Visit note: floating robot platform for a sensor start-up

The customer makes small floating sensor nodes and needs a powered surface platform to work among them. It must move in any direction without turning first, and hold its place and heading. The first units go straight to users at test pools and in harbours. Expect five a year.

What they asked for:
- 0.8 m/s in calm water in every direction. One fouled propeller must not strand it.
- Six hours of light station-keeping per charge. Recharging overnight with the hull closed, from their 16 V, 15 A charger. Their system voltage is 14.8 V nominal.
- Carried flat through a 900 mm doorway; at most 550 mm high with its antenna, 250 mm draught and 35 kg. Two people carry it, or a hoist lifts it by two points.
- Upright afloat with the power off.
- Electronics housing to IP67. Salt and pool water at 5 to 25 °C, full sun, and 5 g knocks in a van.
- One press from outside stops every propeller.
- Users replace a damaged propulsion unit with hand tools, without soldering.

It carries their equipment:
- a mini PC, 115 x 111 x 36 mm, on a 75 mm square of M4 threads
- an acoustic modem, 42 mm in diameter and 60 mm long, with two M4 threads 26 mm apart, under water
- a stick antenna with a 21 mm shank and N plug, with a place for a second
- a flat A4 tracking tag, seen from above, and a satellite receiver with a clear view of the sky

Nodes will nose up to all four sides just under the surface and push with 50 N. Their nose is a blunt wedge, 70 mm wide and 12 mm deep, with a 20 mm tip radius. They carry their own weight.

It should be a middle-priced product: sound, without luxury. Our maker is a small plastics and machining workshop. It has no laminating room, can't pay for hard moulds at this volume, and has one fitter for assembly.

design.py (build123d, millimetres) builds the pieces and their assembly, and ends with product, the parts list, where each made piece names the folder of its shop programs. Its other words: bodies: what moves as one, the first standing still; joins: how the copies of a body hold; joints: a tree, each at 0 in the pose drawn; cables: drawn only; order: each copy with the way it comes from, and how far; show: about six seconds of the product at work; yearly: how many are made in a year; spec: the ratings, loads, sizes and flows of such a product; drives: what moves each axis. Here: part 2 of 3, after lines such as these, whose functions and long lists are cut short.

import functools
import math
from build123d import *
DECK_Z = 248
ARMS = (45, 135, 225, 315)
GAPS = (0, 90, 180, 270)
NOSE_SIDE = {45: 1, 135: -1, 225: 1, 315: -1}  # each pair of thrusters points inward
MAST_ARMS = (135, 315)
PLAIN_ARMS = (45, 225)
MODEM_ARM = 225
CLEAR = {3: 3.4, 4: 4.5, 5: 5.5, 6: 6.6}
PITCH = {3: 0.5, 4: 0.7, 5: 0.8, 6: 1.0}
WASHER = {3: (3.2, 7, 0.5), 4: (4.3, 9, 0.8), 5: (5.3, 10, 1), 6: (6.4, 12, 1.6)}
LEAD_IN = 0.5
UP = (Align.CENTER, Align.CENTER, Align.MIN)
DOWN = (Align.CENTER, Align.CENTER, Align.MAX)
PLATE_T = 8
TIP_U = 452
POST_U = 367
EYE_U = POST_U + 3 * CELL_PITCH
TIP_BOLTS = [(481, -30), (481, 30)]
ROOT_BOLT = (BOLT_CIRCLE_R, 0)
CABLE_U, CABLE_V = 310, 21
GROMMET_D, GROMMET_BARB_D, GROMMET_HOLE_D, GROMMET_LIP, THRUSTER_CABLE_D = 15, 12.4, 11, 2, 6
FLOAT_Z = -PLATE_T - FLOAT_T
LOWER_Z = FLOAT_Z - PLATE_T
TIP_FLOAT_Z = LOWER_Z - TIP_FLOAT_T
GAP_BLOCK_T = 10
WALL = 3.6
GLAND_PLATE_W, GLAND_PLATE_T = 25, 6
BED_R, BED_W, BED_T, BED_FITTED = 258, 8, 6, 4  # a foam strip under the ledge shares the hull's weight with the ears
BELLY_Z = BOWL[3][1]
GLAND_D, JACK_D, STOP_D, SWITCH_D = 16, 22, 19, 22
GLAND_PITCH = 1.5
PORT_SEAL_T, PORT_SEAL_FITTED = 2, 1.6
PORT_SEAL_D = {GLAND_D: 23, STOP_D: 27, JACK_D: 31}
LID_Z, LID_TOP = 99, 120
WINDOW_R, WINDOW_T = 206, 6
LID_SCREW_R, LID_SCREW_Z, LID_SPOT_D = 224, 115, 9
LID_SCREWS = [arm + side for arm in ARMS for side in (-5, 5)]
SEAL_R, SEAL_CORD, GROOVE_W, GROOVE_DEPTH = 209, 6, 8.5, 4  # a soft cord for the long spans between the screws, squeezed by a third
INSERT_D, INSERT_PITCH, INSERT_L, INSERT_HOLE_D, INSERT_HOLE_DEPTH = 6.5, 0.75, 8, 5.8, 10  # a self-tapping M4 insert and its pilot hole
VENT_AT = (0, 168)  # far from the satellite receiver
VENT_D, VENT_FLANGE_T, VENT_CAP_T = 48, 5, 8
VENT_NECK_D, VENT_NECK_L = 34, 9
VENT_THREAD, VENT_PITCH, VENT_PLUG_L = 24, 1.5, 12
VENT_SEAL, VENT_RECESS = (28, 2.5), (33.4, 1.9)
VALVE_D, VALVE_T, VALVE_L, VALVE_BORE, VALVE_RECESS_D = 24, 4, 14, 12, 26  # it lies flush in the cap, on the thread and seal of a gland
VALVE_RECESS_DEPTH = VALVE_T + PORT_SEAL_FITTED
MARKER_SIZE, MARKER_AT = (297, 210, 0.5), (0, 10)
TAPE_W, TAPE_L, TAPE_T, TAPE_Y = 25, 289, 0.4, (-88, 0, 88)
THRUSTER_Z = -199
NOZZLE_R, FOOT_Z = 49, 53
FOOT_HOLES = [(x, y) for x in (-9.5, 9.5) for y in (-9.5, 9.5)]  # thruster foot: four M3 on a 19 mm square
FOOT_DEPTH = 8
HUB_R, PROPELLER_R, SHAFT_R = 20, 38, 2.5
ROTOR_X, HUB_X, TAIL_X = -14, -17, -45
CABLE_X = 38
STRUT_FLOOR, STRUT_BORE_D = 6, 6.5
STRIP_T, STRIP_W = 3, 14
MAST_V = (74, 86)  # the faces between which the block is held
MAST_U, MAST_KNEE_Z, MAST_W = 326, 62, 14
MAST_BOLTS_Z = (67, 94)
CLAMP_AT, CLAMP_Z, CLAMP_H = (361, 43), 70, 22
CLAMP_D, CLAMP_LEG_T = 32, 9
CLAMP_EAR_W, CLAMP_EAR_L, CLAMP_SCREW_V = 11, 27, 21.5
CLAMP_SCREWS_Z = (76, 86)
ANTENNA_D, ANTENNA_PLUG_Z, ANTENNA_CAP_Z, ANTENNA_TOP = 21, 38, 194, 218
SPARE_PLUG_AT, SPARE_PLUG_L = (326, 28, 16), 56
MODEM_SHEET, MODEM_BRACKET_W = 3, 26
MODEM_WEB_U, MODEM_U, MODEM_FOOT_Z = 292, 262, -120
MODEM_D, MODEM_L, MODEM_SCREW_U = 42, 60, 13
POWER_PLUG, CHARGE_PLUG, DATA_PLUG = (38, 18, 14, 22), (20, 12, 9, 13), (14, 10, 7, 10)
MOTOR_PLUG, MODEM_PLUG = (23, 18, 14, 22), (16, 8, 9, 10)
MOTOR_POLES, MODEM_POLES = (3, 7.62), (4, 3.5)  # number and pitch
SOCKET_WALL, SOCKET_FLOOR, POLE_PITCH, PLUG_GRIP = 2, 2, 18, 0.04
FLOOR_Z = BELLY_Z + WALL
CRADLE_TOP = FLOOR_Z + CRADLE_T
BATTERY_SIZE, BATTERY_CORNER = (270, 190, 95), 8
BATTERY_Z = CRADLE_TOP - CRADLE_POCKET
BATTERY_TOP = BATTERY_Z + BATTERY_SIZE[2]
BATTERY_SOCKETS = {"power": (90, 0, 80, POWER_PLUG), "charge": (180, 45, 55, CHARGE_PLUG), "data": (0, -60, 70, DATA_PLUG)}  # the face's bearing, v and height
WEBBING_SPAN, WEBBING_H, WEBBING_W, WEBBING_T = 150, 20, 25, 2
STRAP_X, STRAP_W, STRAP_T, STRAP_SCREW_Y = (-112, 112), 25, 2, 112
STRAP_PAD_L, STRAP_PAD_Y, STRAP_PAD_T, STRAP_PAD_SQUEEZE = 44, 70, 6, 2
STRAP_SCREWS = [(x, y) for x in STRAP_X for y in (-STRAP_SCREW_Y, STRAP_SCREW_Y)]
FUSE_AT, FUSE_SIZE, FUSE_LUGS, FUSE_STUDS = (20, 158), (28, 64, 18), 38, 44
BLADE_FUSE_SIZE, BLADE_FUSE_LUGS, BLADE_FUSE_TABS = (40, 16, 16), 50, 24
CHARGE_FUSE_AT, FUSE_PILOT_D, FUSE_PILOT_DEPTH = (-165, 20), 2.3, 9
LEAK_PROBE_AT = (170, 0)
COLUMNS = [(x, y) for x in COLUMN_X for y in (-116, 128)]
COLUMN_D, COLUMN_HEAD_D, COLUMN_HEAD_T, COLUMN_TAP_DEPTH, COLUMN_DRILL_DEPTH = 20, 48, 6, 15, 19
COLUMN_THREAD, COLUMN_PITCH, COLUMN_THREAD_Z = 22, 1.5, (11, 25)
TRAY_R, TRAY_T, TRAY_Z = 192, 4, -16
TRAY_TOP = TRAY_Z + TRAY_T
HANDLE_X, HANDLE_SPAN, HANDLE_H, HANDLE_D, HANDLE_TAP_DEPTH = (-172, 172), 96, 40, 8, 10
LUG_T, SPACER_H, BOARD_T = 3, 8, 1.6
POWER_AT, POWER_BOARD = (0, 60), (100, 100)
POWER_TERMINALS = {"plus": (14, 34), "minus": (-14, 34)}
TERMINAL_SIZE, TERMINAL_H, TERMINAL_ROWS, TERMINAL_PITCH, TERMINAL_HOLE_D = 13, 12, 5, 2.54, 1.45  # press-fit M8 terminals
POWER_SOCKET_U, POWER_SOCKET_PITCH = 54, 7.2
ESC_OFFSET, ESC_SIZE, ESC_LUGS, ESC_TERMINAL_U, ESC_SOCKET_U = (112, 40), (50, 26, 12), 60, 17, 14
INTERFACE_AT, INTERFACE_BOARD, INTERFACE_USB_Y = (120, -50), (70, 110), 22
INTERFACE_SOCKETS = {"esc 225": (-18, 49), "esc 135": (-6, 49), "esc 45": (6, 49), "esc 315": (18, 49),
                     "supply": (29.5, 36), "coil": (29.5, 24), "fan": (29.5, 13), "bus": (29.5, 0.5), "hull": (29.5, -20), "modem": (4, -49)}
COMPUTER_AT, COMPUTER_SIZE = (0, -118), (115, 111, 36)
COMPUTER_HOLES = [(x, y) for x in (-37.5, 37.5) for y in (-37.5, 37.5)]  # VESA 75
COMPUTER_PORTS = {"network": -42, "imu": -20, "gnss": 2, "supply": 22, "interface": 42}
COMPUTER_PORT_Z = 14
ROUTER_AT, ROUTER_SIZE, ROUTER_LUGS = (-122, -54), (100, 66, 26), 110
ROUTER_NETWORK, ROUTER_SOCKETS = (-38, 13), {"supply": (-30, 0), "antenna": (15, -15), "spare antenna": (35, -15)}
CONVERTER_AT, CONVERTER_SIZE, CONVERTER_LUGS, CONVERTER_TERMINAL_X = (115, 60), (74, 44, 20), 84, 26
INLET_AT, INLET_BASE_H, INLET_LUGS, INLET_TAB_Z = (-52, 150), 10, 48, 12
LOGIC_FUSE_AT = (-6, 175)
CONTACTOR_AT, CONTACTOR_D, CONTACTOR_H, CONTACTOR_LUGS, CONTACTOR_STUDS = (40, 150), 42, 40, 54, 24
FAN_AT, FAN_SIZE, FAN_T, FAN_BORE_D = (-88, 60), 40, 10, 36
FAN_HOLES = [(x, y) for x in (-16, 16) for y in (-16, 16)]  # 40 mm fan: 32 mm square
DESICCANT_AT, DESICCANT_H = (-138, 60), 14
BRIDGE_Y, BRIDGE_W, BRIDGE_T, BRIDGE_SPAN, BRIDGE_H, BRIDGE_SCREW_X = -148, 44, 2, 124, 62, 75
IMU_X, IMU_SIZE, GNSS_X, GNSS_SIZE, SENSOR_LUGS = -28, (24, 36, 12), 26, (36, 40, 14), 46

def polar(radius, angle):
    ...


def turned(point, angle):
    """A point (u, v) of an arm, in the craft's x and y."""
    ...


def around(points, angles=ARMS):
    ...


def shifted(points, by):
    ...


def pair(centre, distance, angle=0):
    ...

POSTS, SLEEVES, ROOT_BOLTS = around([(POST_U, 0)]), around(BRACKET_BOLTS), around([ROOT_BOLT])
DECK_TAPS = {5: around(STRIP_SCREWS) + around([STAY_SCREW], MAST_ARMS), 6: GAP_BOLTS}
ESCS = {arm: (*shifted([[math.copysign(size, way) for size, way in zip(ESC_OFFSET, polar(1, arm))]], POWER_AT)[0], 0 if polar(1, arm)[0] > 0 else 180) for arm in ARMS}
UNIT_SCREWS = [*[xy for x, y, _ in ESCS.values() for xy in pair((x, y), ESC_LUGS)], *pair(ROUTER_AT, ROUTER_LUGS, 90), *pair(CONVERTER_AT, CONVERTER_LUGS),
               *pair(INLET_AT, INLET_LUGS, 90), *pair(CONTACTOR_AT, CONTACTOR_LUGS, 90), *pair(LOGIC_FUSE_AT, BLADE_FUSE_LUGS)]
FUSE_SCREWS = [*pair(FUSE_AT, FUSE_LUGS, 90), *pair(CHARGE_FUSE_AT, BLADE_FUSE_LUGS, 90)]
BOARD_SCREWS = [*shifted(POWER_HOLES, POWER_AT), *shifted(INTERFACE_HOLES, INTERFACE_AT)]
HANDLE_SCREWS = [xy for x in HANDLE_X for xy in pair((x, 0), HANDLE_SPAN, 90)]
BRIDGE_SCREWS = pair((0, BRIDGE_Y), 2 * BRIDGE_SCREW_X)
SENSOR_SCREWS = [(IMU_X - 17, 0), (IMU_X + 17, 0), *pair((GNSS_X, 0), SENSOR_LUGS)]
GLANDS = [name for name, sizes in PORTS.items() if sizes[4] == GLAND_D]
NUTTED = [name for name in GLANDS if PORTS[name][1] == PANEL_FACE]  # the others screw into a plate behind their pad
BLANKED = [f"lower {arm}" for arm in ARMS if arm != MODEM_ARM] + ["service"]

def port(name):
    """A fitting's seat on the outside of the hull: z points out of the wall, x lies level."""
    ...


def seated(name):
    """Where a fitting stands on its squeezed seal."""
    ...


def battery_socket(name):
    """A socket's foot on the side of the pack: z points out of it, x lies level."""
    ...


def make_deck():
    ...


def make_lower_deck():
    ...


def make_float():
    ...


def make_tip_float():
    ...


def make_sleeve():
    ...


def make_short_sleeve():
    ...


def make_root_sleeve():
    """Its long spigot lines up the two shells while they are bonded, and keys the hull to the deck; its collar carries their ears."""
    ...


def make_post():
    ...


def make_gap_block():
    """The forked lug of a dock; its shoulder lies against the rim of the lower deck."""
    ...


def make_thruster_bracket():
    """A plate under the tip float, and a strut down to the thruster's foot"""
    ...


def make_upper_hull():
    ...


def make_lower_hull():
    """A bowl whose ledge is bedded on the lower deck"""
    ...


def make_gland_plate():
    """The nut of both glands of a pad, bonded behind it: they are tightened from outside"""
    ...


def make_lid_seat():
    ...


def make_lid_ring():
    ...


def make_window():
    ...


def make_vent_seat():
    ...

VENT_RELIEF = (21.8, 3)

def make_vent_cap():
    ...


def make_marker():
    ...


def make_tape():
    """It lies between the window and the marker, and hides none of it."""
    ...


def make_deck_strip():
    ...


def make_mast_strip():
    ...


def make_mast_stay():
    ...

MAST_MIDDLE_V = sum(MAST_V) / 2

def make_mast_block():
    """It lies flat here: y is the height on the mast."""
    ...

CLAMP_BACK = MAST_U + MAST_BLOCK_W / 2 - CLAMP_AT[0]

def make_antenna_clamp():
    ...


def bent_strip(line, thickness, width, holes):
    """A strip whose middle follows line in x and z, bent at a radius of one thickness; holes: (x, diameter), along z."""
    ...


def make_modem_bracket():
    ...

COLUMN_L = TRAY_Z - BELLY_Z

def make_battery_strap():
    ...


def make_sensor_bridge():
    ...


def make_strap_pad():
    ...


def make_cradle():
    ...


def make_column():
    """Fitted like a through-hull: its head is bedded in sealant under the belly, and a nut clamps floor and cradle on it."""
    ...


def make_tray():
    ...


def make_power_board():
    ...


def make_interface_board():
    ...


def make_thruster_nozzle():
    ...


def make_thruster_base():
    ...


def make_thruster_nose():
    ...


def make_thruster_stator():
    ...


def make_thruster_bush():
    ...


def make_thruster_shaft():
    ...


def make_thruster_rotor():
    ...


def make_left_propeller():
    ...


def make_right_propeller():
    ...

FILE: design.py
def make_thruster_tail():
    with BuildPart() as tail:
        with BuildSketch():
            with BuildLine():
                fairing = Spline((HUB_X, HUB_R), (-33, 14), (TAIL_X, 0), tangents=((-1, 0), (0, -1)))
                Polyline(fairing @ 1, (-36, 0), (-28, 12), (HUB_X, 16), fairing @ 0)
            make_face()
        revolve(axis=Axis.X)
    return tail.part


# ---------------------------------------------------------------- other bought units

def stack(steps, bore=0):
    """A bought round part from its steps along z: (from, to, diameter), or (from, to, across flats, 6) for a hexagon."""
    with BuildPart() as part:
        for z0, z1, size, *sides in steps:
            with BuildSketch(Plane.XY.offset(z0)):
                if sides:
                    RegularPolygon(size / 2, sides[0], major_radius=False)
                else:
                    Circle(size / 2)
            extrude(amount=z1 - z0)
        if bore:
            Hole(bore / 2)
    return part.part


GLAND_THREAD_L, GLAND_L, GLAND_BORE, LOCKNUT_T = 12, 25, 6.6, 5
JACK_BACK, JACK_L, JACK_CAP_D = 22, 50, 32
STOP_BACK, SWITCH_BACK, SWITCH_STUD_X = 30, 46, 9


def make_gland():
    with BuildPart() as gland:
        add(stack([(-GLAND_THREAD_L, 0, GLAND_D), (0, 1, PORT_SEAL_D[GLAND_D] + 0.5), (1, 4, 20, 6), (4, 6, 15), (6, 19, 20, 6), (19, GLAND_L, 19)]))
        fillet(gland.edges().sort_by(Axis.Z)[-1], 5)
        Hole(GLAND_BORE / 2)
    return gland.part


def port_seal(d):
    return stack([(-PORT_SEAL_T / 2, PORT_SEAL_T / 2, PORT_SEAL_D[d])], d)


def make_gland_nut():
    return stack([(0, LOCKNUT_T, 22, 6)], GLAND_D)


def make_column_nut():
    return stack([(0, LOCKNUT_T, 27, 6)], COLUMN_THREAD)


def make_vent_valve():
    """Air comes up its bore and leaves by the holes in its guard; the web between them is its sprung membrane, drawn shut"""
    with BuildPart() as valve:
        add(stack([(-VALVE_L, 0, GLAND_D), (0, VALVE_T, VALVE_D)]))
        chamfer(valve.edges().sort_by(Axis.Z)[-1], LEAD_IN)
        Cylinder(VALVE_BORE / 2, VALVE_L, align=DOWN, mode=Mode.SUBTRACT)
        with Locations((0, 0, 1)):
            Cylinder(VALVE_D / 2 - 2, VALVE_T / 2, align=UP, mode=Mode.SUBTRACT)
            with PolarLocations(VALVE_BORE / 2 + 1, 6):
                Cylinder(2.5, VALVE_T, align=UP, mode=Mode.SUBTRACT)
    return valve.part


def make_hull_bed():
    return stack([(0, BED_T, 2 * BED_R + BED_W)], 2 * BED_R - BED_W)


def make_grommet():
    with BuildPart() as grommet:
        add(stack([(-GROMMET_LIP, 0, GROMMET_D), (0, PLATE_T, GROMMET_HOLE_D)]))
        with Locations((0, 0, PLATE_T)):
            Cone(GROMMET_BARB_D / 2, GROMMET_HOLE_D / 2 - LEAD_IN, GROMMET_LIP, align=UP)
        Hole(THRUSTER_CABLE_D / 2)
    return grommet.part


def make_blanking_plug():
    return stack([(-14, 0, GLAND_BORE), (0, 3, 9)])


def make_charge_jack():
    with BuildPart() as jack:
        add(stack([(-JACK_BACK, -12, 18), (-12, 0, JACK_D), (0, 3, JACK_CAP_D), (3, 6, 27), (6, 9, 31), (9, 11, 28), (11, 36, JACK_CAP_D), (36, 38, 28), (38, 44, 31), (44, JACK_L, 8)]))
        chamfer(jack.edges().filter_by(GeomType.CIRCLE).filter_by(lambda e: e.radius > 15), 0.8)
    return jack.part


def make_jack_nut():
    return stack([(0, LOCKNUT_T, 27, 6)], JACK_D)


def make_stop_button():
    with BuildPart() as button:
        add(stack([(-STOP_BACK, -12, 16), (-12, 0, STOP_D), (0, 1, 29), (1, 5, 25, 6), (5, 32, 24), (32, 46, 14)]))
        fillet(button.edges().filter_by(GeomType.CIRCLE).filter_by(lambda e: e.center().Z > 31 and e.radius > 11), 3)
        fillet(button.edges().sort_by(Axis.Z)[-1], 3)
    return button.part


def make_stop_nut():
    return stack([(0, LOCKNUT_T, 24, 6)], STOP_D)


def make_main_switch():
    with BuildPart() as switch:
        add(stack([(-SWITCH_BACK + 8, -WALL - PORT_SEAL_FITTED, 33), (-WALL - PORT_SEAL_FITTED, 12, SWITCH_D)]))
        with Locations([(*at, -SWITCH_BACK) for at in pair((0, 0), 2 * SWITCH_STUD_X)]):
            Cylinder(4, 8, align=UP)
    return switch.part


def make_switch_boot():
    with BuildPart() as boot:
        add(stack([(0, 4, 33), (4, 24, 30, 6), (24, 33, 27), (33, 38, 10)]))
        fillet(boot.edges().filter_by(GeomType.CIRCLE).filter_by(lambda e: e.center().Z > 32 and e.radius > 13), 6)
        Cylinder(SWITCH_D / 2, 14, align=UP, mode=Mode.SUBTRACT)
    return boot.part


def make_antenna_base():
    return stack([(ANTENNA_PLUG_Z, 46, 9), (46, 60, 18, 6), (60, 65, 15), (65, CLAMP_Z + CLAMP_H, ANTENNA_D)])


def make_antenna_tube():
    return stack([(CLAMP_Z + CLAMP_H, ANTENNA_CAP_Z, ANTENNA_D)], ANTENNA_D - 3)


def make_antenna_cap():
    with BuildPart() as cap:
        with Locations((0, 0, ANTENNA_CAP_Z)):
            Cone(11, 13, ANTENNA_TOP - ANTENNA_CAP_Z, align=UP)
        fillet(cap.edges().sort_by(Axis.Z)[-1], 3)
    return cap.part


def make_spare_plug():
    return stack([(0, 17, 22), (17, 23, 18, 6), (23, SPARE_PLUG_L, 8)])


def make_modem():
    with BuildPart() as modem:
        Cylinder(MODEM_D / 2, MODEM_L, align=DOWN)
        fillet(modem.edges().sort_by(Axis.Z)[0], 12)
        with Locations(pair((0, 0), 2 * MODEM_SCREW_U)):
            Cylinder(4 / 2, 10, align=DOWN, mode=Mode.SUBTRACT)
    return modem.part


def tongue(size, grip=0):
    """What a plug sinks into its socket, from z = 0 down; two cut corners key it."""
    width, thickness, height, _ = size
    with BuildPart() as part:
        Box(width - 2 * SOCKET_WALL + grip, thickness - 2 * SOCKET_WALL + grip, height - SOCKET_FLOOR, align=DOWN)
        chamfer(part.edges().filter_by(Axis.Z).group_by(Axis.Y)[-1], thickness / 5)
    return part.part


def keyed_socket(size):
    with BuildPart() as socket:
        Box(*size[:3], align=UP)
        with Locations((0, 0, size[2])):
            add(tongue(size), mode=Mode.SUBTRACT)
    return socket.part


def keyed_plug(size):
    """It stands as it does in a socket whose foot is at z = 0."""
    with BuildPart() as plug:
        with Locations((0, 0, size[2])):
            Box(*size[:2], size[3], align=UP)
            chamfer(plug.faces().sort_by(Axis.Z)[-1].edges(), 1)
            add(tongue(size, PLUG_GRIP))
    return plug.part


def terminal_plug(size, poles, pitch):
    """A pluggable terminal block: each core goes in from the top, and is clamped by a slotted screw in the side."""
    _, thickness, height, grip = size
    body, entry_r, sunk = keyed_plug(size), 0.3 * pitch, 1
    with BuildPart() as plug:
        add(body)
        with Locations((0, 0, height + grip)), GridLocations(pitch, 0, poles, 1):
            Cylinder(entry_r, 0.6 * grip, align=DOWN, mode=Mode.SUBTRACT)
        with Locations(Plane.XZ.offset(thickness / 2) * Pos(0, height + 0.6 * grip)), GridLocations(pitch, 0, poles, 1):
            Cylinder(entry_r, sunk, align=DOWN, mode=Mode.SUBTRACT)
            Box(1.6 * entry_r, entry_r / 3, 1.6 * sunk, align=DOWN, mode=Mode.SUBTRACT)
    return plug.part


def carrying_strap():
    end, low, high = WEBBING_SPAN / 2, WEBBING_T / 2, WEBBING_H + WEBBING_T / 2
    half = [(end - WEBBING_H, high), (end, low), (end + WEBBING_H, low)]
    return bent_strip([(-x, z) for x, z in half[::-1]] + half, WEBBING_T, WEBBING_W, [])


def make_battery():
    """The pack is lifted out by the webbing strap on its top."""
    strap = carrying_strap()
    with BuildPart() as battery:
        with BuildSketch():
            RectangleRounded(*BATTERY_SIZE[:2], BATTERY_CORNER)
        extrude(amount=BATTERY_SIZE[2])
        chamfer(battery.edges().filter_by(Plane.XY), 1)
        with Locations((0, 0, BATTERY_SIZE[2])):
            add(strap)
        for name, (*_, size) in BATTERY_SOCKETS.items():
            socket = keyed_socket(size)
            with Locations(battery_socket(name)):
                add(socket)
    return battery.part


def make_tray_handle():
    feet = pair((0, 0), HANDLE_SPAN)
    with BuildPart() as handle:
        with BuildLine(Plane.XZ) as bow:
            FilletPolyline(feet[0], *shifted(feet, (0, HANDLE_H - HANDLE_D / 2)), feet[1], radius=1.5 * HANDLE_D)
        with BuildSketch():
            with Locations(feet[0]):
                Circle(HANDLE_D / 2)
        sweep(path=bow.line)
        with Locations(feet):
            Cylinder(4 / 2, HANDLE_TAP_DEPTH, align=UP, mode=Mode.SUBTRACT)
    return handle.part


def lugged_case(size, lugs, sockets=()):
    """A bought unit in a case with a screw lug at each end; sockets: (centre, size) of what stands out of it."""
    with BuildPart() as case:
        with BuildSketch():
            RectangleRounded(*size[:2], 3)
        extrude(amount=size[2])
        chamfer(case.faces().sort_by(Axis.Z)[-1].edges(), 1)
        with BuildSketch():
            SlotCenterToCenter(lugs, 9)
            with Locations(pair((0, 0), lugs)):
                Circle(CLEAR[3] / 2, mode=Mode.SUBTRACT)
        extrude(amount=LUG_T)
        for centre, block in sockets:
            with Locations(centre):
                Box(*block)
    return case.part


MOTOR_SOCKET = Pos(ESC_SOCKET_U, 0, ESC_SIZE[2]) * Rot(0, 0, 90)


def make_speed_controller():
    with BuildPart() as controller:
        add(lugged_case(ESC_SIZE, ESC_LUGS, [((-ESC_TERMINAL_U, 0, ESC_SIZE[2]), (8, 16, 6)), ((0, 0, ESC_SIZE[2]), (6, 10, 6))]))
        add(MOTOR_SOCKET * keyed_socket(MOTOR_PLUG))
    return controller.part


def make_power_socket():
    """The tray's inlet; the tabs on its side take the leads to contactor and power board."""
    with BuildPart() as inlet:
        add(lugged_case((POWER_PLUG[0] + 2, POWER_PLUG[1] + 2, INLET_BASE_H), INLET_LUGS))
        add(Pos(0, 0, INLET_BASE_H) * keyed_socket(POWER_PLUG))
        with Locations([(x, -POWER_PLUG[1] / 2, INLET_TAB_Z) for x, _ in pair((0, 0), POLE_PITCH)]):
            Box(10, 3, 10, align=(Align.CENTER, Align.MAX, Align.CENTER))
    return inlet.part


def make_router():
    x, height = ROUTER_NETWORK
    return lugged_case(ROUTER_SIZE, ROUTER_LUGS, [((x, ROUTER_SIZE[1] / 2, height), (16, 6, 14)), *[((*at, ROUTER_SIZE[2]), (8, 8, 6)) for at in ROUTER_SOCKETS.values()]])


def make_converter():
    return lugged_case(CONVERTER_SIZE, CONVERTER_LUGS, [((x, 0, CONVERTER_SIZE[2]), (9, 32, 6)) for x in (-CONVERTER_TERMINAL_X, CONVERTER_TERMINAL_X)])


def make_fuse_holder():
    return lugged_case(FUSE_SIZE, FUSE_LUGS, [((*at, FUSE_SIZE[2]), (14, 14, 8)) for at in pair((0, 0), FUSE_STUDS, 90)])


def make_blade_fuse():
    return lugged_case(BLADE_FUSE_SIZE, BLADE_FUSE_LUGS, [((*at, BLADE_FUSE_SIZE[2]), (7, 9, 6)) for at in pair((0, 0), BLADE_FUSE_TABS)])


def make_imu():
    return lugged_case(IMU_SIZE, SENSOR_SCREWS[1][0] - SENSOR_SCREWS[0][0])


def make_gnss_receiver():
    return lugged_case(GNSS_SIZE, SENSOR_LUGS, [((0, 0, GNSS_SIZE[2]), (25, 25, 8))])


def make_contactor():
    with BuildPart() as contactor:
        Cylinder(CONTACTOR_D / 2, CONTACTOR_H, align=UP)
        fillet(contactor.edges().sort_by(Axis.Z)[-1], 2)
        with BuildSketch():
            SlotCenterToCenter(CONTACTOR_LUGS, 12)
            with Locations(pair((0, 0), CONTACTOR_LUGS)):
                Circle(CLEAR[3] / 2, mode=Mode.SUBTRACT)
        extrude(amount=LUG_T)
        with Locations([(*at, CONTACTOR_H) for at in pair((0, 0), CONTACTOR_STUDS, 90)]):
            Cylinder(4, 8, align=UP)
    return contactor.part


def make_computer():
    with BuildPart() as computer:
        with BuildSketch():
            RectangleRounded(*COMPUTER_SIZE[:2], 10)
        extrude(amount=COMPUTER_SIZE[2])
        chamfer(computer.faces().sort_by(Axis.Z)[-1].edges(), 1.5)
        with Locations([(x, COMPUTER_SIZE[1] / 2, COMPUTER_PORT_Z) for x in COMPUTER_PORTS.values()]):
            Box(13, 6, 9)
        with Locations((0, 0, COMPUTER_SIZE[2])):
            with GridLocations(8, 0, 9, 1):
                Box(3, 70, 2, mode=Mode.SUBTRACT)
        with Locations(COMPUTER_HOLES):
            Cylinder(4 / 2, 9, align=UP, mode=Mode.SUBTRACT)
    return computer.part


def make_fan():
    with BuildPart() as fan:
        with BuildSketch():
            RectangleRounded(FAN_SIZE, FAN_SIZE, 3)
            Circle(FAN_BORE_D / 2, mode=Mode.SUBTRACT)
            Circle(9)
            with PolarLocations(13.5, 7):
                Rectangle(12, 3, rotation=20)
            with Locations(FAN_HOLES):
                Circle(CLEAR[3] / 2, mode=Mode.SUBTRACT)
        extrude(amount=FAN_T)
    return fan.part


def make_desiccant():
    return stack([(0, DESICCANT_H, 48)], CLEAR[4])


def make_leak_probe():
    with BuildPart() as probe:
        Box(12, 24, 4, align=UP)
    return probe.part


# ---------------------------------------------------------------- standard parts

def screw(d, length, head):
    """A socket screw: ISO 4762 "cap" or ISO 7380 "button"."""
    cap_d, button_d, key = {3: (5.5, 5.7, 2.5), 4: (7, 7.6, 3), 5: (8.5, 9.5, 4), 6: (10, 10.5, 5)}[d]
    height = d if head == "cap" else 0.55 * d
    with BuildPart() as part:
        with BuildSketch(Plane.XZ):
            with BuildLine():
                if head == "cap":
                    top = Polyline((cap_d / 2, 0), (cap_d / 2, 0.9 * d), (cap_d / 2 - 0.1 * d, d))
                else:
                    Line((button_d / 2, 0), (button_d / 2, 0.08 * d))
                    top = RadiusArc((button_d / 2, 0.08 * d), (0.48 * d, height), -d)
                Polyline(top @ 1, (0, height), (0, -length), (0.4 * d, -length), (d / 2, 0.1 * d - length), (d / 2, 0), ((cap_d if head == "cap" else button_d) / 2, 0))
            make_face()
        revolve()
        with BuildSketch(Plane.XY.offset(height)):
            RegularPolygon(key / 2 * (1 if head == "cap" else 0.8), 6, major_radius=False)
        extrude(amount=-0.55 * height, mode=Mode.SUBTRACT)
    return part.part


NUT = {3: (5.5, 2.4, 4), 4: (7, 3.2, 5)}  # across flats, height, and height with a locking ring
FLANGE_NUT_H, FLANGE_LOCK_NUT_H = 6, 9.1


def flange_nut(height):
    """M6, DIN 6923; with its locking ring, DIN 6926."""
    return stack([(0, 1.2, 14), (1.2, FLANGE_NUT_H, 10, 6), *[(FLANGE_NUT_H, height, 9)] * (height > FLANGE_NUT_H)], 6)


def make_fuse_screw():
    with BuildPart() as part:
        add(stack([(-9.5, 0, 2.9), (0, 2.4, 5.5)]))
        fillet(part.edges().sort_by(Axis.Z)[-1], 1)
    return part.part


def lock_nut(d):
    flats, body, height = NUT[d]
    return stack([(0, body, flats, 6), (body, height, 0.9 * flats)], d)


def washer(d):
    bore, outside, thickness = WASHER[d]
    return stack([(0, thickness, outside)], bore)


def make_insert():
    return stack([(-INSERT_L, 0, INSERT_D)], 4)


def o_ring(bore, cord):
    with BuildPart() as ring:
        Torus((bore + cord) / 2, cord / 2)
    return ring.part


EYE_BOLT_L, GAP_BOLT_L, POST_WASHER = 120, 90, (6.4, 27, 1.5)


def make_post_washer():
    return stack([(0, POST_WASHER[2], POST_WASHER[1])], POST_WASHER[0])


def make_spacer():
    return stack([(0, SPACER_H, 6)], 3.2)


def make_eye_bolt():
    with BuildPart() as eye:
        add(stack([(-EYE_BOLT_L, 0, 6), (0, 3, 15)]))
        with Locations((0, 0, 3)):
            Cone(7.5, 4, 3, align=UP)
        with Locations((0, 0, 15.5)):
            Torus(11.5, 2.8, rotation=(90, 0, 0))
    return eye.part


# ---------------------------------------------------------------- places

def at(x=0, y=0, z=0, turn=0):
    return Pos(x, y, DECK_Z + z) * Rot(0, 0, turn)


def on(arm, u=0, v=0, z=0):
    return at(turn=arm) * Pos(u, v, z)


FLIP, OUTWARD, ACROSS = Rot(180, 0, 0), Rot(0, 90, 0), Rot(-90, 0, 0)
THRUSTERS = [on(arm, TIP_U, 0, THRUSTER_Z) * Rot(0, 0, 90 * NOSE_SIDE[arm]) for arm in ARMS]
EYE_TURN = {45: 0, 135: 120, 225: 90, 315: 0}  # where each eye comes to rest
M6_WASHER_T = WASHER[6][2]
SPACER_TOP, BRIDGE_TOP = TRAY_TOP + SPACER_H, TRAY_TOP + BRIDGE_H + BRIDGE_T
VALVE_SEAT_Z = LID_TOP + VENT_FLANGE_T + VENT_CAP_T - VALVE_RECESS_DEPTH
UNDERSIDE = {arm: LOWER_Z - MODEM_SHEET * (arm == MODEM_ARM) for arm in ARMS}
NUT_SEATS = [on(arm, *ROOT_BOLT, UNDERSIDE[arm]) for arm in ARMS] + [on(gap, *ROOT_BOLT, LOWER_Z - GAP_BLOCK_T) for gap in GAPS]
DRIVERS = {arm: at(x, y, TRAY_TOP, turn) for arm, (x, y, turn) in ESCS.items()}
PACK, INLET, ROUTER = at(z=BATTERY_Z), at(*INLET_AT, TRAY_TOP, 90), at(*ROUTER_AT, TRAY_TOP, -90)
MODEM_SOCKET = at(*INTERFACE_AT, SPACER_TOP + BOARD_T) * Pos(*INTERFACE_SOCKETS["modem"])
POST_SEATS = [on(arm, POST_U) for arm in ARMS] + [on(arm, POST_U, 0, UNDERSIDE[arm]) * FLIP for arm in ARMS]

if __name__ == "__main__":
    foam, tip_foam, gap_block, bracket = make_float(), make_tip_float(), make_gap_block(), make_thruster_bracket()
    sleeve, short_sleeve, root_sleeve, post = make_sleeve(), make_short_sleeve(), make_root_sleeve(), make_post()
    deck_strip, mast_strip, mast_stay, mast_block, clamp = make_deck_strip(), make_mast_strip(), make_mast_stay(), make_mast_block(), make_antenna_clamp()
    nozzle, base, nose, stator, bush = make_thruster_nozzle(), make_thruster_base(), make_thruster_nose(), make_thruster_stator(), make_thruster_bush()
    shaft, rotor, tail, right_propeller, left_propeller = make_thruster_shaft(), make_thruster_rotor(), make_thruster_tail(), make_right_propeller(), make_left_propeller()
    gland, gland_nut, blank, eye, tape = make_gland(), make_gland_nut(), make_blanking_plug(), make_eye_bolt(), make_tape()
    strap, strap_pad, column, controller, spacer = make_battery_strap(), make_strap_pad(), make_column(), make_speed_controller(), make_spacer()
    gland_plate, column_nut, handle, insert, fuse_screw = make_gland_plate(), make_column_nut(), make_tray_handle(), make_insert(), make_fuse_screw()
    motor_plug, modem_plug = terminal_plug(MOTOR_PLUG, *MOTOR_POLES), terminal_plug(MODEM_PLUG, *MODEM_POLES)
    screw, lock_nut, flange_nut, washer, keyed_plug = map(functools.cache, (screw, lock_nut, flange_nut, washer, keyed_plug))
    inside, under, port_seal = Pos(0, 0, -WALL - LOCKNUT_T), Pos(0, 0, PORT_SEAL_FITTED / 2), functools.cache(port_seal)
    assembly = Compound(children=[
        at(z=LOWER_Z) * make_lower_deck(),  # Lower deck-1
        at(z=-PLATE_T) * make_deck(),  # Deck-1
        at() * make_upper_hull(),  # Upper hull-1
        at() * make_lower_hull(),  # Lower hull-1
        at(z=FLOAT_Z + (BED_FITTED - BED_T) / 2) * make_hull_bed(),  # Hull bed-1
        *[on(arm, CABLE_U, side * CABLE_V, LOWER_Z) * make_grommet() for arm, side in (*NOSE_SIDE.items(), (MODEM_ARM, -1))],  # Grommet
        *[on(arm, z=FLOAT_Z) * foam for arm in ARMS],  # Float
        *[on(arm, TIP_U, 0, TIP_FLOAT_Z) * tip_foam for arm in ARMS],  # Tip float
        *[at(*xy, FLOAT_Z) * sleeve for xy in SLEEVES],  # Sleeve
        *[at(*xy, TIP_FLOAT_Z) * short_sleeve for xy in SLEEVES],  # Short sleeve
        *[at(*xy, FLOAT_Z) * root_sleeve for xy in ROOT_BOLTS],  # Root sleeve
        *[on(arm, POST_U, 0, FLOAT_Z) * post for arm in ARMS],  # Post
        *[on(gap, z=LOWER_Z - GAP_BLOCK_T) * gap_block for gap in GAPS],  # Gap block
        *[on(arm) * deck_strip for arm in PLAIN_ARMS],  # Deck strip
        *[on(arm) * mast_strip for arm in MAST_ARMS],  # Mast strip
        *[on(arm) * mast_stay for arm in MAST_ARMS],  # Mast stay
        *[at(*xy, STRIP_T) * washer(5) for xy in DECK_TAPS[5]],  # Strip washer
        *[at(*xy, STRIP_T + WASHER[5][2]) * screw(5, 12, "button") for xy in DECK_TAPS[5]],  # Strip screw
        *[at(*xy) * washer(6) for xy in ROOT_BOLTS + around(TIP_BOLTS)],  # Deck washer
        *[seat * FLIP * flange_nut(FLANGE_LOCK_NUT_H) for seat in NUT_SEATS],  # Deck nut
        *[on(gap, *ROOT_BOLT, FLOAT_Z) * flange_nut(FLANGE_NUT_H) for gap in GAPS],  # Jam nut
        *[on(arm, *ROOT_BOLT, M6_WASHER_T) * screw(6, 90, "cap") for arm in ARMS],  # Root bolt
        *[seat * make_post_washer() for seat in POST_SEATS],  # Post washer
        *[seat * Pos(0, 0, POST_WASHER[2]) * screw(6, 25, "button") for seat in POST_SEATS],  # Post screw
        *[on(gap, *ROOT_BOLT, STRIP_T) * screw(6, GAP_BOLT_L, "cap") for gap in GAPS],  # Gap bolt
        *[at(*xy, M6_WASHER_T) * screw(6, 120, "cap") for xy in around(TIP_BOLTS)],  # Tip bolt
        *[on(arm, EYE_U) * Rot(0, 0, EYE_TURN[arm]) * eye for arm in ARMS],  # Eye bolt
        *[on(arm, TIP_U, 0, TIP_FLOAT_Z) * bracket for arm in ARMS],  # Thruster bracket
        *[place * Pos(*xy, FOOT_Z + STRUT_FLOOR) * screw(3, 12, "cap") for place in THRUSTERS for xy in FOOT_HOLES],  # Thruster screw
        *[place * nozzle for place in THRUSTERS],  # Thruster nozzle
        *[place * base for place in THRUSTERS],  # Thruster base
        *[place * nose for place in THRUSTERS],  # Thruster nose
        *[place * stator for place in THRUSTERS],  # Thruster stator
        *[place * end * bush for place in THRUSTERS for end in (Pos(22, 0, 0), Pos(-8, 0, 0) * Rot(0, 0, 180))],  # Thruster bush
        *[place * shaft for place in THRUSTERS],  # Thruster shaft
        *[place * rotor for place in THRUSTERS],  # Thruster rotor
        *[place * tail for place in THRUSTERS],  # Thruster tail
        *[place * right_propeller for place in THRUSTERS[0::2]],  # Right propeller
        *[place * left_propeller for place in THRUSTERS[1::2]],  # Left propeller
        *[on(arm, MAST_U, MAST_V[1]) * Rot(90, 0, 0) * mast_block for arm in MAST_ARMS],  # Mast block
        *[on(arm, MAST_U, MAST_V[1] + STRIP_T, z) * ACROSS * screw(4, 25, "button") for arm in MAST_ARMS for z in MAST_BOLTS_Z],  # Mast bolt
        *[on(arm, MAST_U, MAST_V[0] - STRIP_T, z) * ACROSS * FLIP * lock_nut(4) for arm in MAST_ARMS for z in MAST_BOLTS_Z],  # Mast nut
        *[on(arm, *CLAMP_AT, CLAMP_Z) * clamp for arm in MAST_ARMS],  # Antenna clamp
        *[on(arm, CLAMP_AT[0] + CLAMP_BACK + CLAMP_LEG_T, MAST_MIDDLE_V, z) * OUTWARD * screw(3, 16, "cap") for arm in MAST_ARMS for z in CLAMP_SCREWS_Z],  # Clamp screw
        *[on(arm, CLAMP_AT[0] + CLAMP_EAR_W / 2, CLAMP_AT[1] + CLAMP_SCREW_V, CLAMP_Z + CLAMP_H / 2) * OUTWARD * screw(3, 16, "cap") for arm in MAST_ARMS],  # Clamp screw
        *[on(arm, CLAMP_AT[0] - CLAMP_EAR_W / 2, CLAMP_AT[1] + CLAMP_SCREW_V, CLAMP_Z + CLAMP_H / 2) * OUTWARD * FLIP * lock_nut(3) for arm in MAST_ARMS],  # Small nut
        on(MAST_ARMS[0], *CLAMP_AT) * make_antenna_base(),  # Antenna base-1
        on(MAST_ARMS[0], *CLAMP_AT) * make_antenna_tube(),  # Antenna tube-1
        on(MAST_ARMS[0], *CLAMP_AT) * make_antenna_cap(),  # Antenna cap-1
        on(MAST_ARMS[1], *SPARE_PLUG_AT) * make_spare_plug(),  # Spare plug-1
        on(MODEM_ARM) * make_modem_bracket(),  # Modem bracket-1
        on(MODEM_ARM, MODEM_U, 0, MODEM_FOOT_Z - MODEM_SHEET) * make_modem(),  # Acoustic modem-1
        *[on(MODEM_ARM, *uv, MODEM_FOOT_Z) * screw(4, 10, "cap") for uv in pair((MODEM_U, 0), 2 * MODEM_SCREW_U)],  # Short screw
        *[at() * seated(name) * gland for name in GLANDS],  # Cable gland
        *[at() * port(name) * under * port_seal(GLAND_D) for name in GLANDS],  # Gland seal
        *[at() * port(name) * inside * gland_nut for name in NUTTED],  # Gland nut
        *[at() * port(f"thruster {arm}") * Pos(0, 0, -WALL - GLAND_PLATE_T) * gland_plate for arm in ARMS],  # Gland plate
        *[at() * seated(name) * Pos(0, 0, GLAND_L) * blank for name in BLANKED],  # Blanking plug
        at() * seated("jack") * make_charge_jack(),  # Charge jack-1
        at() * port("jack") * inside * make_jack_nut(),  # Jack nut-1
        at() * seated("stop") * make_stop_button(),  # Stop button-1
        at() * port("stop") * under * port_seal(STOP_D),  # Stop seal-1
        at() * port("stop") * inside * make_stop_nut(),  # Stop nut-1
        at() * seated("switch") * make_main_switch(),  # Main switch-1
        at() * seated("switch") * make_switch_boot(),  # Switch boot-1
        *[at() * port(name) * under * port_seal(JACK_D) for name in ("jack", "switch")],  # Panel seal
        at() * make_lid_seat(),  # Lid seat-1
        *[at(*polar(LID_SCREW_R, angle), LID_Z) * insert for angle in LID_SCREWS],  # Insert M4
        at(z=LID_Z - GROOVE_DEPTH / 2) * o_ring(2 * SEAL_R - SEAL_CORD, SEAL_CORD),  # Lid seal-1
        at() * make_lid_ring(),  # Lid ring-1
        *[at(*polar(LID_SCREW_R, angle), LID_SCREW_Z) * screw(4, 25, "button") for angle in LID_SCREWS],  # Lid screw
        at(z=LID_TOP - WINDOW_T) * make_window(),  # Window-1
        at(*VENT_AT, LID_TOP) * make_vent_seat(),  # Vent seat-1
        at(*VENT_AT, LID_TOP + VENT_FLANGE_T - VENT_RECESS[1] + VENT_SEAL[1] / 2) * o_ring(*VENT_SEAL),  # Vent seal-1
        at(*VENT_AT, LID_TOP + VENT_FLANGE_T) * make_vent_cap(),  # Vent cap-1
        at(*VENT_AT, VALVE_SEAT_Z) * under * port_seal(GLAND_D),  # Valve seal-1
        at(*VENT_AT, VALVE_SEAT_Z + PORT_SEAL_FITTED) * make_vent_valve(),  # Vent valve-1
        at(*MARKER_AT, LID_TOP + TAPE_T) * make_marker(),  # Marker-1
        *[at(*MARKER_AT, LID_TOP) * Pos(0, y, 0) * tape for y in TAPE_Y],  # Tape
        at(z=CRADLE_TOP) * make_cradle(),  # Cradle-1
        *[at(*xy, CRADLE_TOP) * insert for xy in STRAP_SCREWS],  # Insert M4
        PACK * make_battery(),  # Battery-1
        PACK * battery_socket("power") * keyed_plug(POWER_PLUG),  # Power plug-1
        PACK * battery_socket("charge") * keyed_plug(CHARGE_PLUG),  # Charge plug-1
        PACK * battery_socket("data") * keyed_plug(DATA_PLUG),  # Data plug-1
        *[at(x, y, BATTERY_TOP - STRAP_PAD_SQUEEZE / 2, 90) * strap_pad for x in STRAP_X for y in (-STRAP_PAD_Y, STRAP_PAD_Y)],  # Strap pad
        *[at(x, 0, CRADLE_TOP, 90) * strap for x in STRAP_X],  # Battery strap
        *[at(*xy, CRADLE_TOP + STRAP_T) * screw(4, 10, "cap") for xy in STRAP_SCREWS],  # Short screw
        at(*FUSE_AT, CRADLE_TOP, 90) * make_fuse_holder(),  # Main fuse-1
        at(*CHARGE_FUSE_AT, CRADLE_TOP, 90) * make_blade_fuse(),  # Charge fuse-1
        *[at(*xy, CRADLE_TOP + LUG_T) * fuse_screw for xy in FUSE_SCREWS],  # Holder screw
        at(*LEAK_PROBE_AT, FLOOR_Z) * make_leak_probe(),  # Leak probe-1
        *[at(*xy, BELLY_Z) * column for xy in COLUMNS],  # Column
        *[at(*xy, CRADLE_TOP) * column_nut for xy in COLUMNS],  # Column nut
        at(z=TRAY_Z) * make_tray(),  # Tray-1
        *[at(*xy, TRAY_TOP) * screw(6, 16, "cap") for xy in COLUMNS],  # Tray screw
        *[at(x, 0, TRAY_TOP, 90) * handle for x in HANDLE_X],  # Tray handle
        *[at(*xy, TRAY_Z) * FLIP * screw(4, 12, "cap") for xy in HANDLE_SCREWS],  # Handle screw
        *[place * controller for place in DRIVERS.values()],  # Speed controller
        *[place * MOTOR_SOCKET * motor_plug for place in DRIVERS.values()],  # Motor plug
        *[at(*xy, TRAY_TOP) * spacer for xy in BOARD_SCREWS],  # Spacer
        at(*POWER_AT, SPACER_TOP) * make_power_board(),  # Power board-1
        at(*INTERFACE_AT, SPACER_TOP) * make_interface_board(),  # Interface board-1
        MODEM_SOCKET * keyed_socket(MODEM_PLUG),  # Modem socket-1
        MODEM_SOCKET * modem_plug,  # Modem plug-1
        *[at(*xy, SPACER_TOP + BOARD_T) * screw(3, 16, "cap") for xy in BOARD_SCREWS],  # Board screw
        at(*FAN_AT, TRAY_TOP) * make_fan(),  # Fan-1
        *[at(*xy, TRAY_TOP + FAN_T) * screw(3, 16, "cap") for xy in shifted(FAN_HOLES, FAN_AT)],  # Board screw
        ROUTER * make_router(),  # Router-1
        at(*CONVERTER_AT, TRAY_TOP) * make_converter(),  # Converter-1
        INLET * make_power_socket(),  # Power socket-1
        INLET * Pos(0, 0, INLET_BASE_H) * keyed_plug(POWER_PLUG),  # Power plug-2
        at(*LOGIC_FUSE_AT, TRAY_TOP) * make_blade_fuse(),  # Logic fuse-1
        at(*CONTACTOR_AT, TRAY_TOP, 90) * make_contactor(),  # Contactor-1
        *[at(*xy, TRAY_TOP + LUG_T) * screw(3, 10, "cap") for xy in UNIT_SCREWS],  # Unit screw
        *[at(*xy, TRAY_TOP) * stack([(0, SPACER_H, 8)], 4.2) for xy in shifted(COMPUTER_HOLES, COMPUTER_AT)],  # Computer spacer
        at(*COMPUTER_AT, SPACER_TOP) * make_computer(),  # Computer-1
        *[at(*xy, TRAY_Z) * FLIP * screw(4, 20, "cap") for xy in shifted(COMPUTER_HOLES, COMPUTER_AT)],  # Computer screw
        at(*DESICCANT_AT, TRAY_TOP) * make_desiccant(),  # Desiccant-1
        at(*DESICCANT_AT, TRAY_TOP + DESICCANT_H) * screw(4, 20, "cap"),  # Desiccant screw-1
        at(0, BRIDGE_Y, TRAY_TOP) * make_sensor_bridge(),  # Sensor bridge-1
        *[at(*xy, TRAY_TOP + BRIDGE_T) * screw(3, 10, "cap") for xy in BRIDGE_SCREWS],  # Unit screw
        at(IMU_X, BRIDGE_Y, BRIDGE_TOP) * make_imu(),  # Inertial unit-1
        at(GNSS_X, BRIDGE_Y, BRIDGE_TOP) * make_gnss_receiver(),  # Satellite receiver-1
        *[at(x, BRIDGE_Y, BRIDGE_TOP + LUG_T) * screw(3, 10, "cap") for x, _ in SENSOR_SCREWS],  # Unit screw
        *[at(x, BRIDGE_Y, BRIDGE_TOP - BRIDGE_T) * FLIP * lock_nut(3) for x, _ in SENSOR_SCREWS],  # Small nut
    ])


def made(name, material, finish):
    return name, {"folder": name.lower().replace(" ", "_"), "material": material, "finish": finish}


def copies(piece, *numbers):
    """The names of a piece's copies: the first so many, or from one number to another."""
    first, last = numbers if len(numbers) == 2 else (1, numbers[0])
    return [f"{piece}-{k}" for k in range(first, last + 1)]


def thread(male, d, pitch, z0, z1, xy=(0, 0)):
    return {"male": male, "d": d, "pitch": pitch, "from": [*xy, z0], "to": [*xy, z1]}


def bought(name, finish, grams, material=None, **more):
    return {"bought": name, "finish": finish, "grams": grams, **({"material": material} if material else {}), **more}


def stainless(standard):
    return {"bought": standard, "material": "stainless steel 316", "finish": "stainless steel"}


THRUSTER = "flooded brushless thruster T200, 7 to 20 V 24 A, 35 N at 12 V"
ANTENNA = "dual-band omnidirectional antenna 2.4 and 5 GHz with N plug"
SWITCH = "sealed main switch 150 A 32 V with boot, IP67"
BLACK, STEEL, ALLOY = "black plastic", "stainless steel", "aluminium 6061-T6"
PIECES = dict([
    made("Upper hull", "ASA", "#26272a plastic"),
    made("Lower hull", "ASA", "#26272a plastic"),
    made("Deck", "acetal (POM)", BLACK),
    made("Lower deck", "acetal (POM)", BLACK),
    made("Float", "foam", "#e0702a paint"),  # rigid closed-cell PVC foam, sealed before it is painted
    made("Tip float", "foam", "#e0702a paint"),
    made("Sleeve", ALLOY, "aluminium"),
    made("Short sleeve", ALLOY, "aluminium"),
    made("Root sleeve", ALLOY, "aluminium"),
    made("Post", "acetal (POM)", BLACK),
    made("Gap block", "acetal (POM)", BLACK),
    made("Thruster bracket", ALLOY, "#26272a anodised"),
    made("Deck strip", "stainless steel 316", STEEL),
    made("Mast strip", "stainless steel 316", STEEL),
    made("Mast stay", "stainless steel 316", STEEL),
    made("Mast block", "acetal (POM)", BLACK),
    made("Antenna clamp", "PA12", "#e4e4e0 plastic"),
    made("Modem bracket", "stainless steel 316", STEEL),
    made("Gland plate", "aluminium 5052-H32", "aluminium"),
    made("Lid seat", "ASA", "#3a3c40 plastic"),
    made("Lid ring", "ASA", "white plastic"),
    made("Window", "acrylic", "#2c3450 clear"),
    made("Vent seat", "PVC", "#26272a plastic"),
    made("Vent cap", "acetal (POM)", BLACK),
    made("Marker", "PET", "white plastic"),
    made("Cradle", "ASA", "grey plastic"),
    made("Battery strap", "aluminium 5052-H32", "aluminium"),
    made("Strap pad", "foam", "black rubber"),  # closed-cell EPDM
    made("Column", ALLOY, "#26272a anodised"),
    made("Tray", "aluminium 5052-H32", "aluminium"),
    made("Sensor bridge", "aluminium 5052-H32", "aluminium"),
    made("Power board", "FR4", "green"),
    made("Interface board", "FR4", "green"),
])
PIECES["Deck"]["threads"] = [thread(False, d, PITCH[d], PLATE_T, 0, xy) for d, places in DECK_TAPS.items() for xy in places]
PIECES["Vent seat"]["threads"] = [thread(False, VENT_THREAD, VENT_PITCH, VENT_FLANGE_T - VENT_RECESS[1], -VENT_NECK_L)]
PIECES["Vent cap"]["threads"] = [thread(True, VENT_THREAD, VENT_PITCH, -VENT_RELIEF[1], -VENT_PLUG_L), thread(False, GLAND_D, GLAND_PITCH, VENT_CAP_T - VALVE_RECESS_DEPTH, -VENT_PLUG_L)]
PIECES["Column"]["threads"] = [thread(True, COLUMN_THREAD, COLUMN_PITCH, *COLUMN_THREAD_Z), thread(False, 6, PITCH[6], COLUMN_L, COLUMN_L - COLUMN_TAP_DEPTH)]
PIECES |= {
    "Thruster nozzle": bought(THRUSTER, BLACK, 95, "PC", threads=[thread(False, 3, PITCH[3], FOOT_Z, FOOT_Z - FOOT_DEPTH, xy) for xy in FOOT_HOLES]),
    "Thruster base": bought(THRUSTER, BLACK, 24, "PC"),
    "Thruster nose": bought(THRUSTER, BLACK, 32, "PC"),
    "Thruster stator": bought(THRUSTER, "copper", 68),
    "Thruster bush": bought(THRUSTER, "#e8dfb8 plastic", 0.5, "acetal (POM)"),
    "Thruster shaft": bought(THRUSTER, STEEL, 11, "stainless steel 316"),
    "Thruster rotor": bought(THRUSTER, STEEL, 88),
    "Thruster tail": bought(THRUSTER, BLACK, 12, "PC"),
    "Right propeller": bought(THRUSTER, "#2f8fd6 plastic", 19, "PC"),
    "Left propeller": bought(THRUSTER, "#2f8fd6 plastic", 19, "PC"),
    "Antenna base": bought(ANTENNA, "nickel", 70),
    "Antenna tube": bought(ANTENNA, "white plastic", 35),
    "Antenna cap": bought(ANTENNA, BLACK, 6),
    "Spare plug": bought("N cable plug 50 ohm with dust cap", "#d9dbe0 plastic", 35),
    "Acoustic modem": bought("potted acoustic modem 24 to 28 kHz, 5 V 1.5 W", "black rubber", 140, threads=[thread(False, 4, PITCH[4], 0, -10, xy) for xy in pair((0, 0), 2 * MODEM_SCREW_U)]),
    "Cable gland": bought("cable gland M16x1.5, 4 to 7 mm, IP68", BLACK, 7, "PA6", threads=[thread(True, GLAND_D, GLAND_PITCH, 0, -GLAND_THREAD_L)]),
    "Gland nut": bought("gland lock nut M16x1.5", BLACK, 1.5, "PA6", threads=[thread(False, GLAND_D, GLAND_PITCH, 0, LOCKNUT_T)]),
    **{name: bought(f"flat sealing washer EPDM {d} x {PORT_SEAL_D[d]} x {PORT_SEAL_T}", "black rubber", 0.4, "rubber EPDM")
       for name, d in (("Gland seal", GLAND_D), ("Valve seal", GLAND_D), ("Stop seal", STOP_D), ("Panel seal", JACK_D))},
    "Blanking plug": bought("blanking plug for a cable gland, 6 mm", BLACK, 1, "PA6"),
    "Charge jack": bought("waterproof charging socket 2 pole 20 A with cap, M22x1, IP68", "nickel", 150, threads=[thread(True, JACK_D, 1, 0, -12)]),
    "Jack nut": bought("panel nut M22x1", "nickel", 10, threads=[thread(False, JACK_D, 1, 0, LOCKNUT_T)]),
    "Stop button": bought("latching stop switch 5 A with boot and screw terminals, M19x1, IP67", BLACK, 25, threads=[thread(True, STOP_D, 1, 0, -12)]),
    "Stop nut": bought("panel nut M19x1", "nickel", 8, threads=[thread(False, STOP_D, 1, 0, LOCKNUT_T)]),
    "Main switch": bought(SWITCH, "#b02820 plastic", 90, threads=[thread(True, SWITCH_D, 1, 0, 12)]),
    "Switch boot": bought(SWITCH, BLACK, 20, threads=[thread(False, SWITCH_D, 1, 0, 14)]),
    "Tape": bought(f"double-sided acrylic foam tape {TAPE_W} x {TAPE_T}, for outdoor use", "white plastic", 2, "foam", flexible=True),
    "Battery": bought("lithium-ion battery pack 4S 14.8 V 60 Ah 150 A with protection board (BMS), current sensor, thermistor, isolated SMBus port, keyed sockets and carrying strap",
                      "#27508f plastic", 7400),
    "Power plug": bought("keyed touch-proof plug, 2 poles, 150 A", "#c8a018 plastic", 32),
    "Power socket": bought("keyed touch-proof socket with screw lugs, 2 poles, 150 A", "#c8a018 plastic", 40),
    "Motor plug": bought("keyed pluggable terminal block with screw clamps, 3 poles, pitch 7.62, 41 A", "#3f9a52 plastic", 15),
    "Modem plug": bought("keyed pluggable terminal block with screw clamps, 4 poles, pitch 3.5, 8 A", "#3f9a52 plastic", 3),
    "Modem socket": bought("upright board header for a pluggable terminal block, 4 poles, pitch 3.5, 8 A", "#3f9a52 plastic", 1),
    "Charge plug": bought("keyed plug, 2 poles, 30 A", "#c8a018 plastic", 5),
    "Data plug": bought("keyed signal plug, 4 poles", BLACK, 2),
    "Vent valve": bought("battery vent M16x1.5, IP68: breather membrane 1 L/min at 2 kPa, and relief valve that opens at 4 kPa and passes 5 L/s", "#55585e plastic", 8, "PA6",
                         threads=[thread(True, GLAND_D, GLAND_PITCH, 0, -VALVE_L)]),
    "Column nut": bought("lock nut M22x1.5", "nickel", 10, threads=[thread(False, COLUMN_THREAD, COLUMN_PITCH, 0, LOCKNUT_T)]),
    "Tray handle": bought(f"bow handle {HANDLE_SPAN} x {HANDLE_H}, tapped M4", "aluminium", 21, ALLOY,
                          threads=[thread(False, 4, PITCH[4], 0, HANDLE_TAP_DEPTH, xy) for xy in pair((0, 0), HANDLE_SPAN)]),
    "Desiccant": bought("silica gel canister 48 mm", "aluminium", 25),
    "Leak probe": bought("self-adhesive leak sensor probe 5 V", "#3b78c4 plastic", 2),
    "Speed controller": bought("reversible brushless motor driver (ESC) 7 to 26 V 35 A, with current limit, current output, insulated heat plate and header for a pluggable terminal block", "#2a62a8 plastic", 36),
    "Fan": bought("fan 40 x 10, 12 V 1 W", BLACK, 14),
    "Router": bought("mesh router 2.4 and 5 GHz with MCX sockets, 12 V 4 W", "#dcdcdc plastic", 160),
    "Converter": bought("buck-boost converter 9 to 18 V in, 12 V 6 A out", "aluminium", 130),
    "Main fuse": bought("MIDI fuse 125 A 32 V in its covered holder", BLACK, 55),
    "Logic fuse": bought("blade fuse 7.5 A 32 V in a screw-down holder", BLACK, 14),
    "Charge fuse": bought("blade fuse 20 A 32 V in a screw-down holder", BLACK, 14),
    "Contactor": bought("sealed contactor 150 A, coil 12 V 3 W", BLACK, 190),
    "Computer": bought("mini PC 12 V 12 W, VESA 75", "#55585e plastic", 480, threads=[thread(False, 4, PITCH[4], 0, 9, xy) for xy in COMPUTER_HOLES]),
    "Inertial unit": bought("inertial sensor with compass, USB 5 V 0.5 W", "#d2691e plastic", 17),
    "Satellite receiver": bought("GNSS receiver with patch antenna, USB 5 V 0.4 W", BLACK, 35),
    "Spacer": bought("nylon spacer 6 x 3.2 x 8", "white plastic", 0.2, "PA6"),
    "Computer spacer": bought("nylon spacer 8 x 4.2 x 8", "white plastic", 0.3, "PA6"),
    "Eye bolt": bought(f"long-shank eye bolt M6x{EYE_BOLT_L} with locking patch, A4", STEEL, 45, "stainless steel 316", threads=[thread(True, 6, PITCH[6], -90, -EYE_BOLT_L)]),
    "Gap bolt": bought(f"fully threaded socket cap screw M6x{GAP_BOLT_L}, A4", STEEL, 19, "stainless steel 316", threads=[thread(True, 6, PITCH[6], 0, -GAP_BOLT_L)]),
    "Post washer": bought("penny washer 6.4 x 27 x 1.5, A4", STEEL, 6, "stainless steel 316"),
    "Lid seal": bought(f"closed-cell EPDM foam cord {SEAL_CORD} mm, joined to a ring of {2 * SEAL_R}", "black rubber", 18, "foam"),
    "Hull bed": bought(f"self-adhesive EPDM foam strip {BED_W} x {BED_T}", "black rubber", 6, "foam"),
    "Grommet": bought(f"push-in cable grommet EPDM, bore {THRUSTER_CABLE_D}, for a hole of {GROMMET_HOLE_D} in a wall of {PLATE_T}", "black rubber", 1.2, "rubber EPDM"),
    "Vent seal": {"bought": f"ORING {VENT_SEAL[0]}x{VENT_SEAL[1]}", "material": "rubber NBR"},
    "Insert M4": bought(f"self-tapping threaded insert M4 x {INSERT_L}, outside {INSERT_D} x {INSERT_PITCH}, A4", STEEL, 1.1, "stainless steel 316",
                        threads=[thread(True, INSERT_D, -INSERT_PITCH, 0, -INSERT_L), thread(False, 4, PITCH[4], 0, -INSERT_L)]),
    "Jam nut": bought("flange nut M6 DIN 6923, A4", STEEL, 3.2, "stainless steel 316", threads=[thread(False, 6, PITCH[6], 0, FLANGE_NUT_H)]),
    "Deck nut": bought("nylon-insert flange nut M6 DIN 6926, A4", STEEL, 3.8, "stainless steel 316", threads=[thread(False, 6, PITCH[6], 0, FLANGE_LOCK_NUT_H)]),
    # Screws without a lock nut have a locking patch
    **{name: stainless(standard) for name, standard in {
        "Strip screw": "ISO7380 M5x12", "Strip washer": "ISO7089 M5", "Deck washer": "ISO7089 M6", "Root bolt": "ISO4762 M6x90", "Post screw": "ISO7380 M6x25",
        "Tip bolt": "ISO4762 M6x120", "Thruster screw": "ISO4762 M3x12", "Mast bolt": "ISO7380 M4x25", "Mast nut": "ISO10511 M4",
        "Clamp screw": "ISO4762 M3x16", "Small nut": "ISO10511 M3", "Short screw": "ISO4762 M4x10", "Lid screw": "ISO7380 M4x25", "Tray screw": "ISO4762 M6x16",
        "Handle screw": "ISO4762 M4x12", "Holder screw": "TAPPING 2.9x9.5", "Board screw": "ISO4762 M3x16", "Unit screw": "ISO4762 M3x10",
        "Computer screw": "ISO4762 M4x20", "Desiccant screw": "ISO4762 M4x20"}.items()},
}


# ---------------------------------------------------------------- harness

def cable(d, finish, *corners):
    """A cable through corner points (x, y, height); each corner is bent to a little over three diameters."""
    points, through = [Vector(x, y, DECK_Z + z) for x, y, z in corners], []
    ways = [(b - a).normalized() for a, b in zip(points, points[1:])]
    through.append((points[0], ways[0]))
    for corner, come, go in zip(points[1:], ways, ways[1:]):
        half = math.radians(come.get_angle(go)) / 2
        radius = 3.15 * d
        reach = radius * math.tan(half)
        crown = corner + (go - come).normalized() * radius * (1 / math.cos(half) - 1)
        through += [(corner - come * reach, come), *[(crown, (come + go).normalized())] * (half > 0.4), (corner + go * reach, go)]
    through.append((points[-1], ways[-1]))
    return {"d": d, "finish": finish, "through": [["hull", [round(v, 2) for v in point], [round(v, 4) for v in way]] for point, way in through]}


def axis_of(name, out, across=0, up=0):
    """A point on or beside a fitting's axis, so far outside its seat."""
    return tuple((seated(name) * Pos(across, up, out)).position)


def point_on(place, x=0, y=0, z=0):
    return tuple((place * Pos(x, y, z)).position - Vector(0, 0, DECK_Z))


def plug_end(place, size, out=0, across=0):
    """Where a lead leaves a plug, or a point so far behind it."""
    return point_on(place, across, 0, size[2] + size[3] + out)

def pack_plug(name, out=0, across=0):
    return plug_end(PACK * battery_socket(name), BATTERY_SOCKETS[name][3], out, across)


def socket(name, height, along=0):
    """Down from a height into a plug on the interface board."""
    x, y = shifted([INTERFACE_SOCKETS[name]], INTERFACE_AT)[0]
    return riser((x, y + along), BOARD_TOP + 7, height)[::-1]


def computer_port(name, out=0):
    return COMPUTER_PORTS[name], COMPUTER_AT[1] + COMPUTER_SIZE[1] / 2 + 3 + out, SPACER_TOP + COMPUTER_PORT_Z


def router_socket(name, height):
    return riser(point_on(ROUTER, *ROUTER_SOCKETS[name])[:2], TRAY_TOP + ROUTER_SIZE[2] + 3, height)[::-1]


def riser(xy, start, height):
    return (*xy, start), (*xy, height)


def aside(point, x=0, y=0, z=0):
    return point[0] + x, point[1] + y, point[2] + z


def thruster_cable(arm):
    side, name, plug = NOSE_SIDE[arm], f"thruster {arm}", plug_end(DRIVERS[arm] * MOTOR_SOCKET, MOTOR_PLUG)
    outside = [(TIP_U, side * CABLE_X, THRUSTER_Z + HUB_R + 2), (TIP_U, side * CABLE_X, -148), (CABLE_U, side * CABLE_V, -112), (CABLE_U, side * CABLE_V, 12)]
    return cable(THRUSTER_CABLE_D, RUBBER, *[turned(p, arm) for p in outside], axis_of(name, GLAND_L + 22), axis_of(name, -46), (*plug[:2], 70), plug)


def controller_lead(arm, side):
    v = side * POWER_SOCKET_PITCH / 2
    pin = shifted([turned((POWER_SOCKET_U, v), arm)], POWER_AT)[0]
    return cable(3.5, RED if side > 0 else RUBBER, *riser(point_on(DRIVERS[arm], -ESC_TERMINAL_U, v)[:2], ESC_TOP, 30), *riser(pin, BOARD_TOP + 10, 30)[::-1])


def pulse_lead(arm, height, *via):
    return cable(2.5, "white plastic", *riser(ESCS[arm][:2], ESC_TOP, height), *[(*xy, height) for xy in via], *socket(f"esc {arm}", height))


def sensor_lead(name, x, size):
    return cable(3, RUBBER, computer_port(name), computer_port(name, 22), (x, computer_port(name, 22)[1], BRIDGE_TOP + 6), (x, BRIDGE_Y + size[1] / 2, BRIDGE_TOP + 6))


RUBBER, RED, GREY = "black rubber", "#b8231c rubber", "grey rubber"
MAIN_LEAD_D, POLE = 8, POLE_PITCH / 2
BOARD_TOP, ESC_TOP, CONVERTER_TOP = SPACER_TOP + BOARD_T, TRAY_TOP + ESC_SIZE[2] + 3, TRAY_TOP + CONVERTER_SIZE[2] + 3
PLUS_TERMINAL, MINUS_TERMINAL = ((*xy, BOARD_TOP + TERMINAL_H) for xy in shifted(POWER_TERMINALS.values(), POWER_AT))
FUSE_IN, FUSE_OUT = ((*xy, CRADLE_TOP + FUSE_SIZE[2] + 4) for xy in pair(FUSE_AT, FUSE_STUDS))
CONTACTOR_IN, CONTACTOR_OUT = ((*xy, TRAY_TOP + CONTACTOR_H + 5) for xy in pair(CONTACTOR_AT, CONTACTOR_STUDS))
INLET_MINUS, INLET_PLUS = (point_on(INLET, x, -POWER_PLUG[1] / 2 - 3, INLET_TAB_Z) for x in (-POLE, POLE))
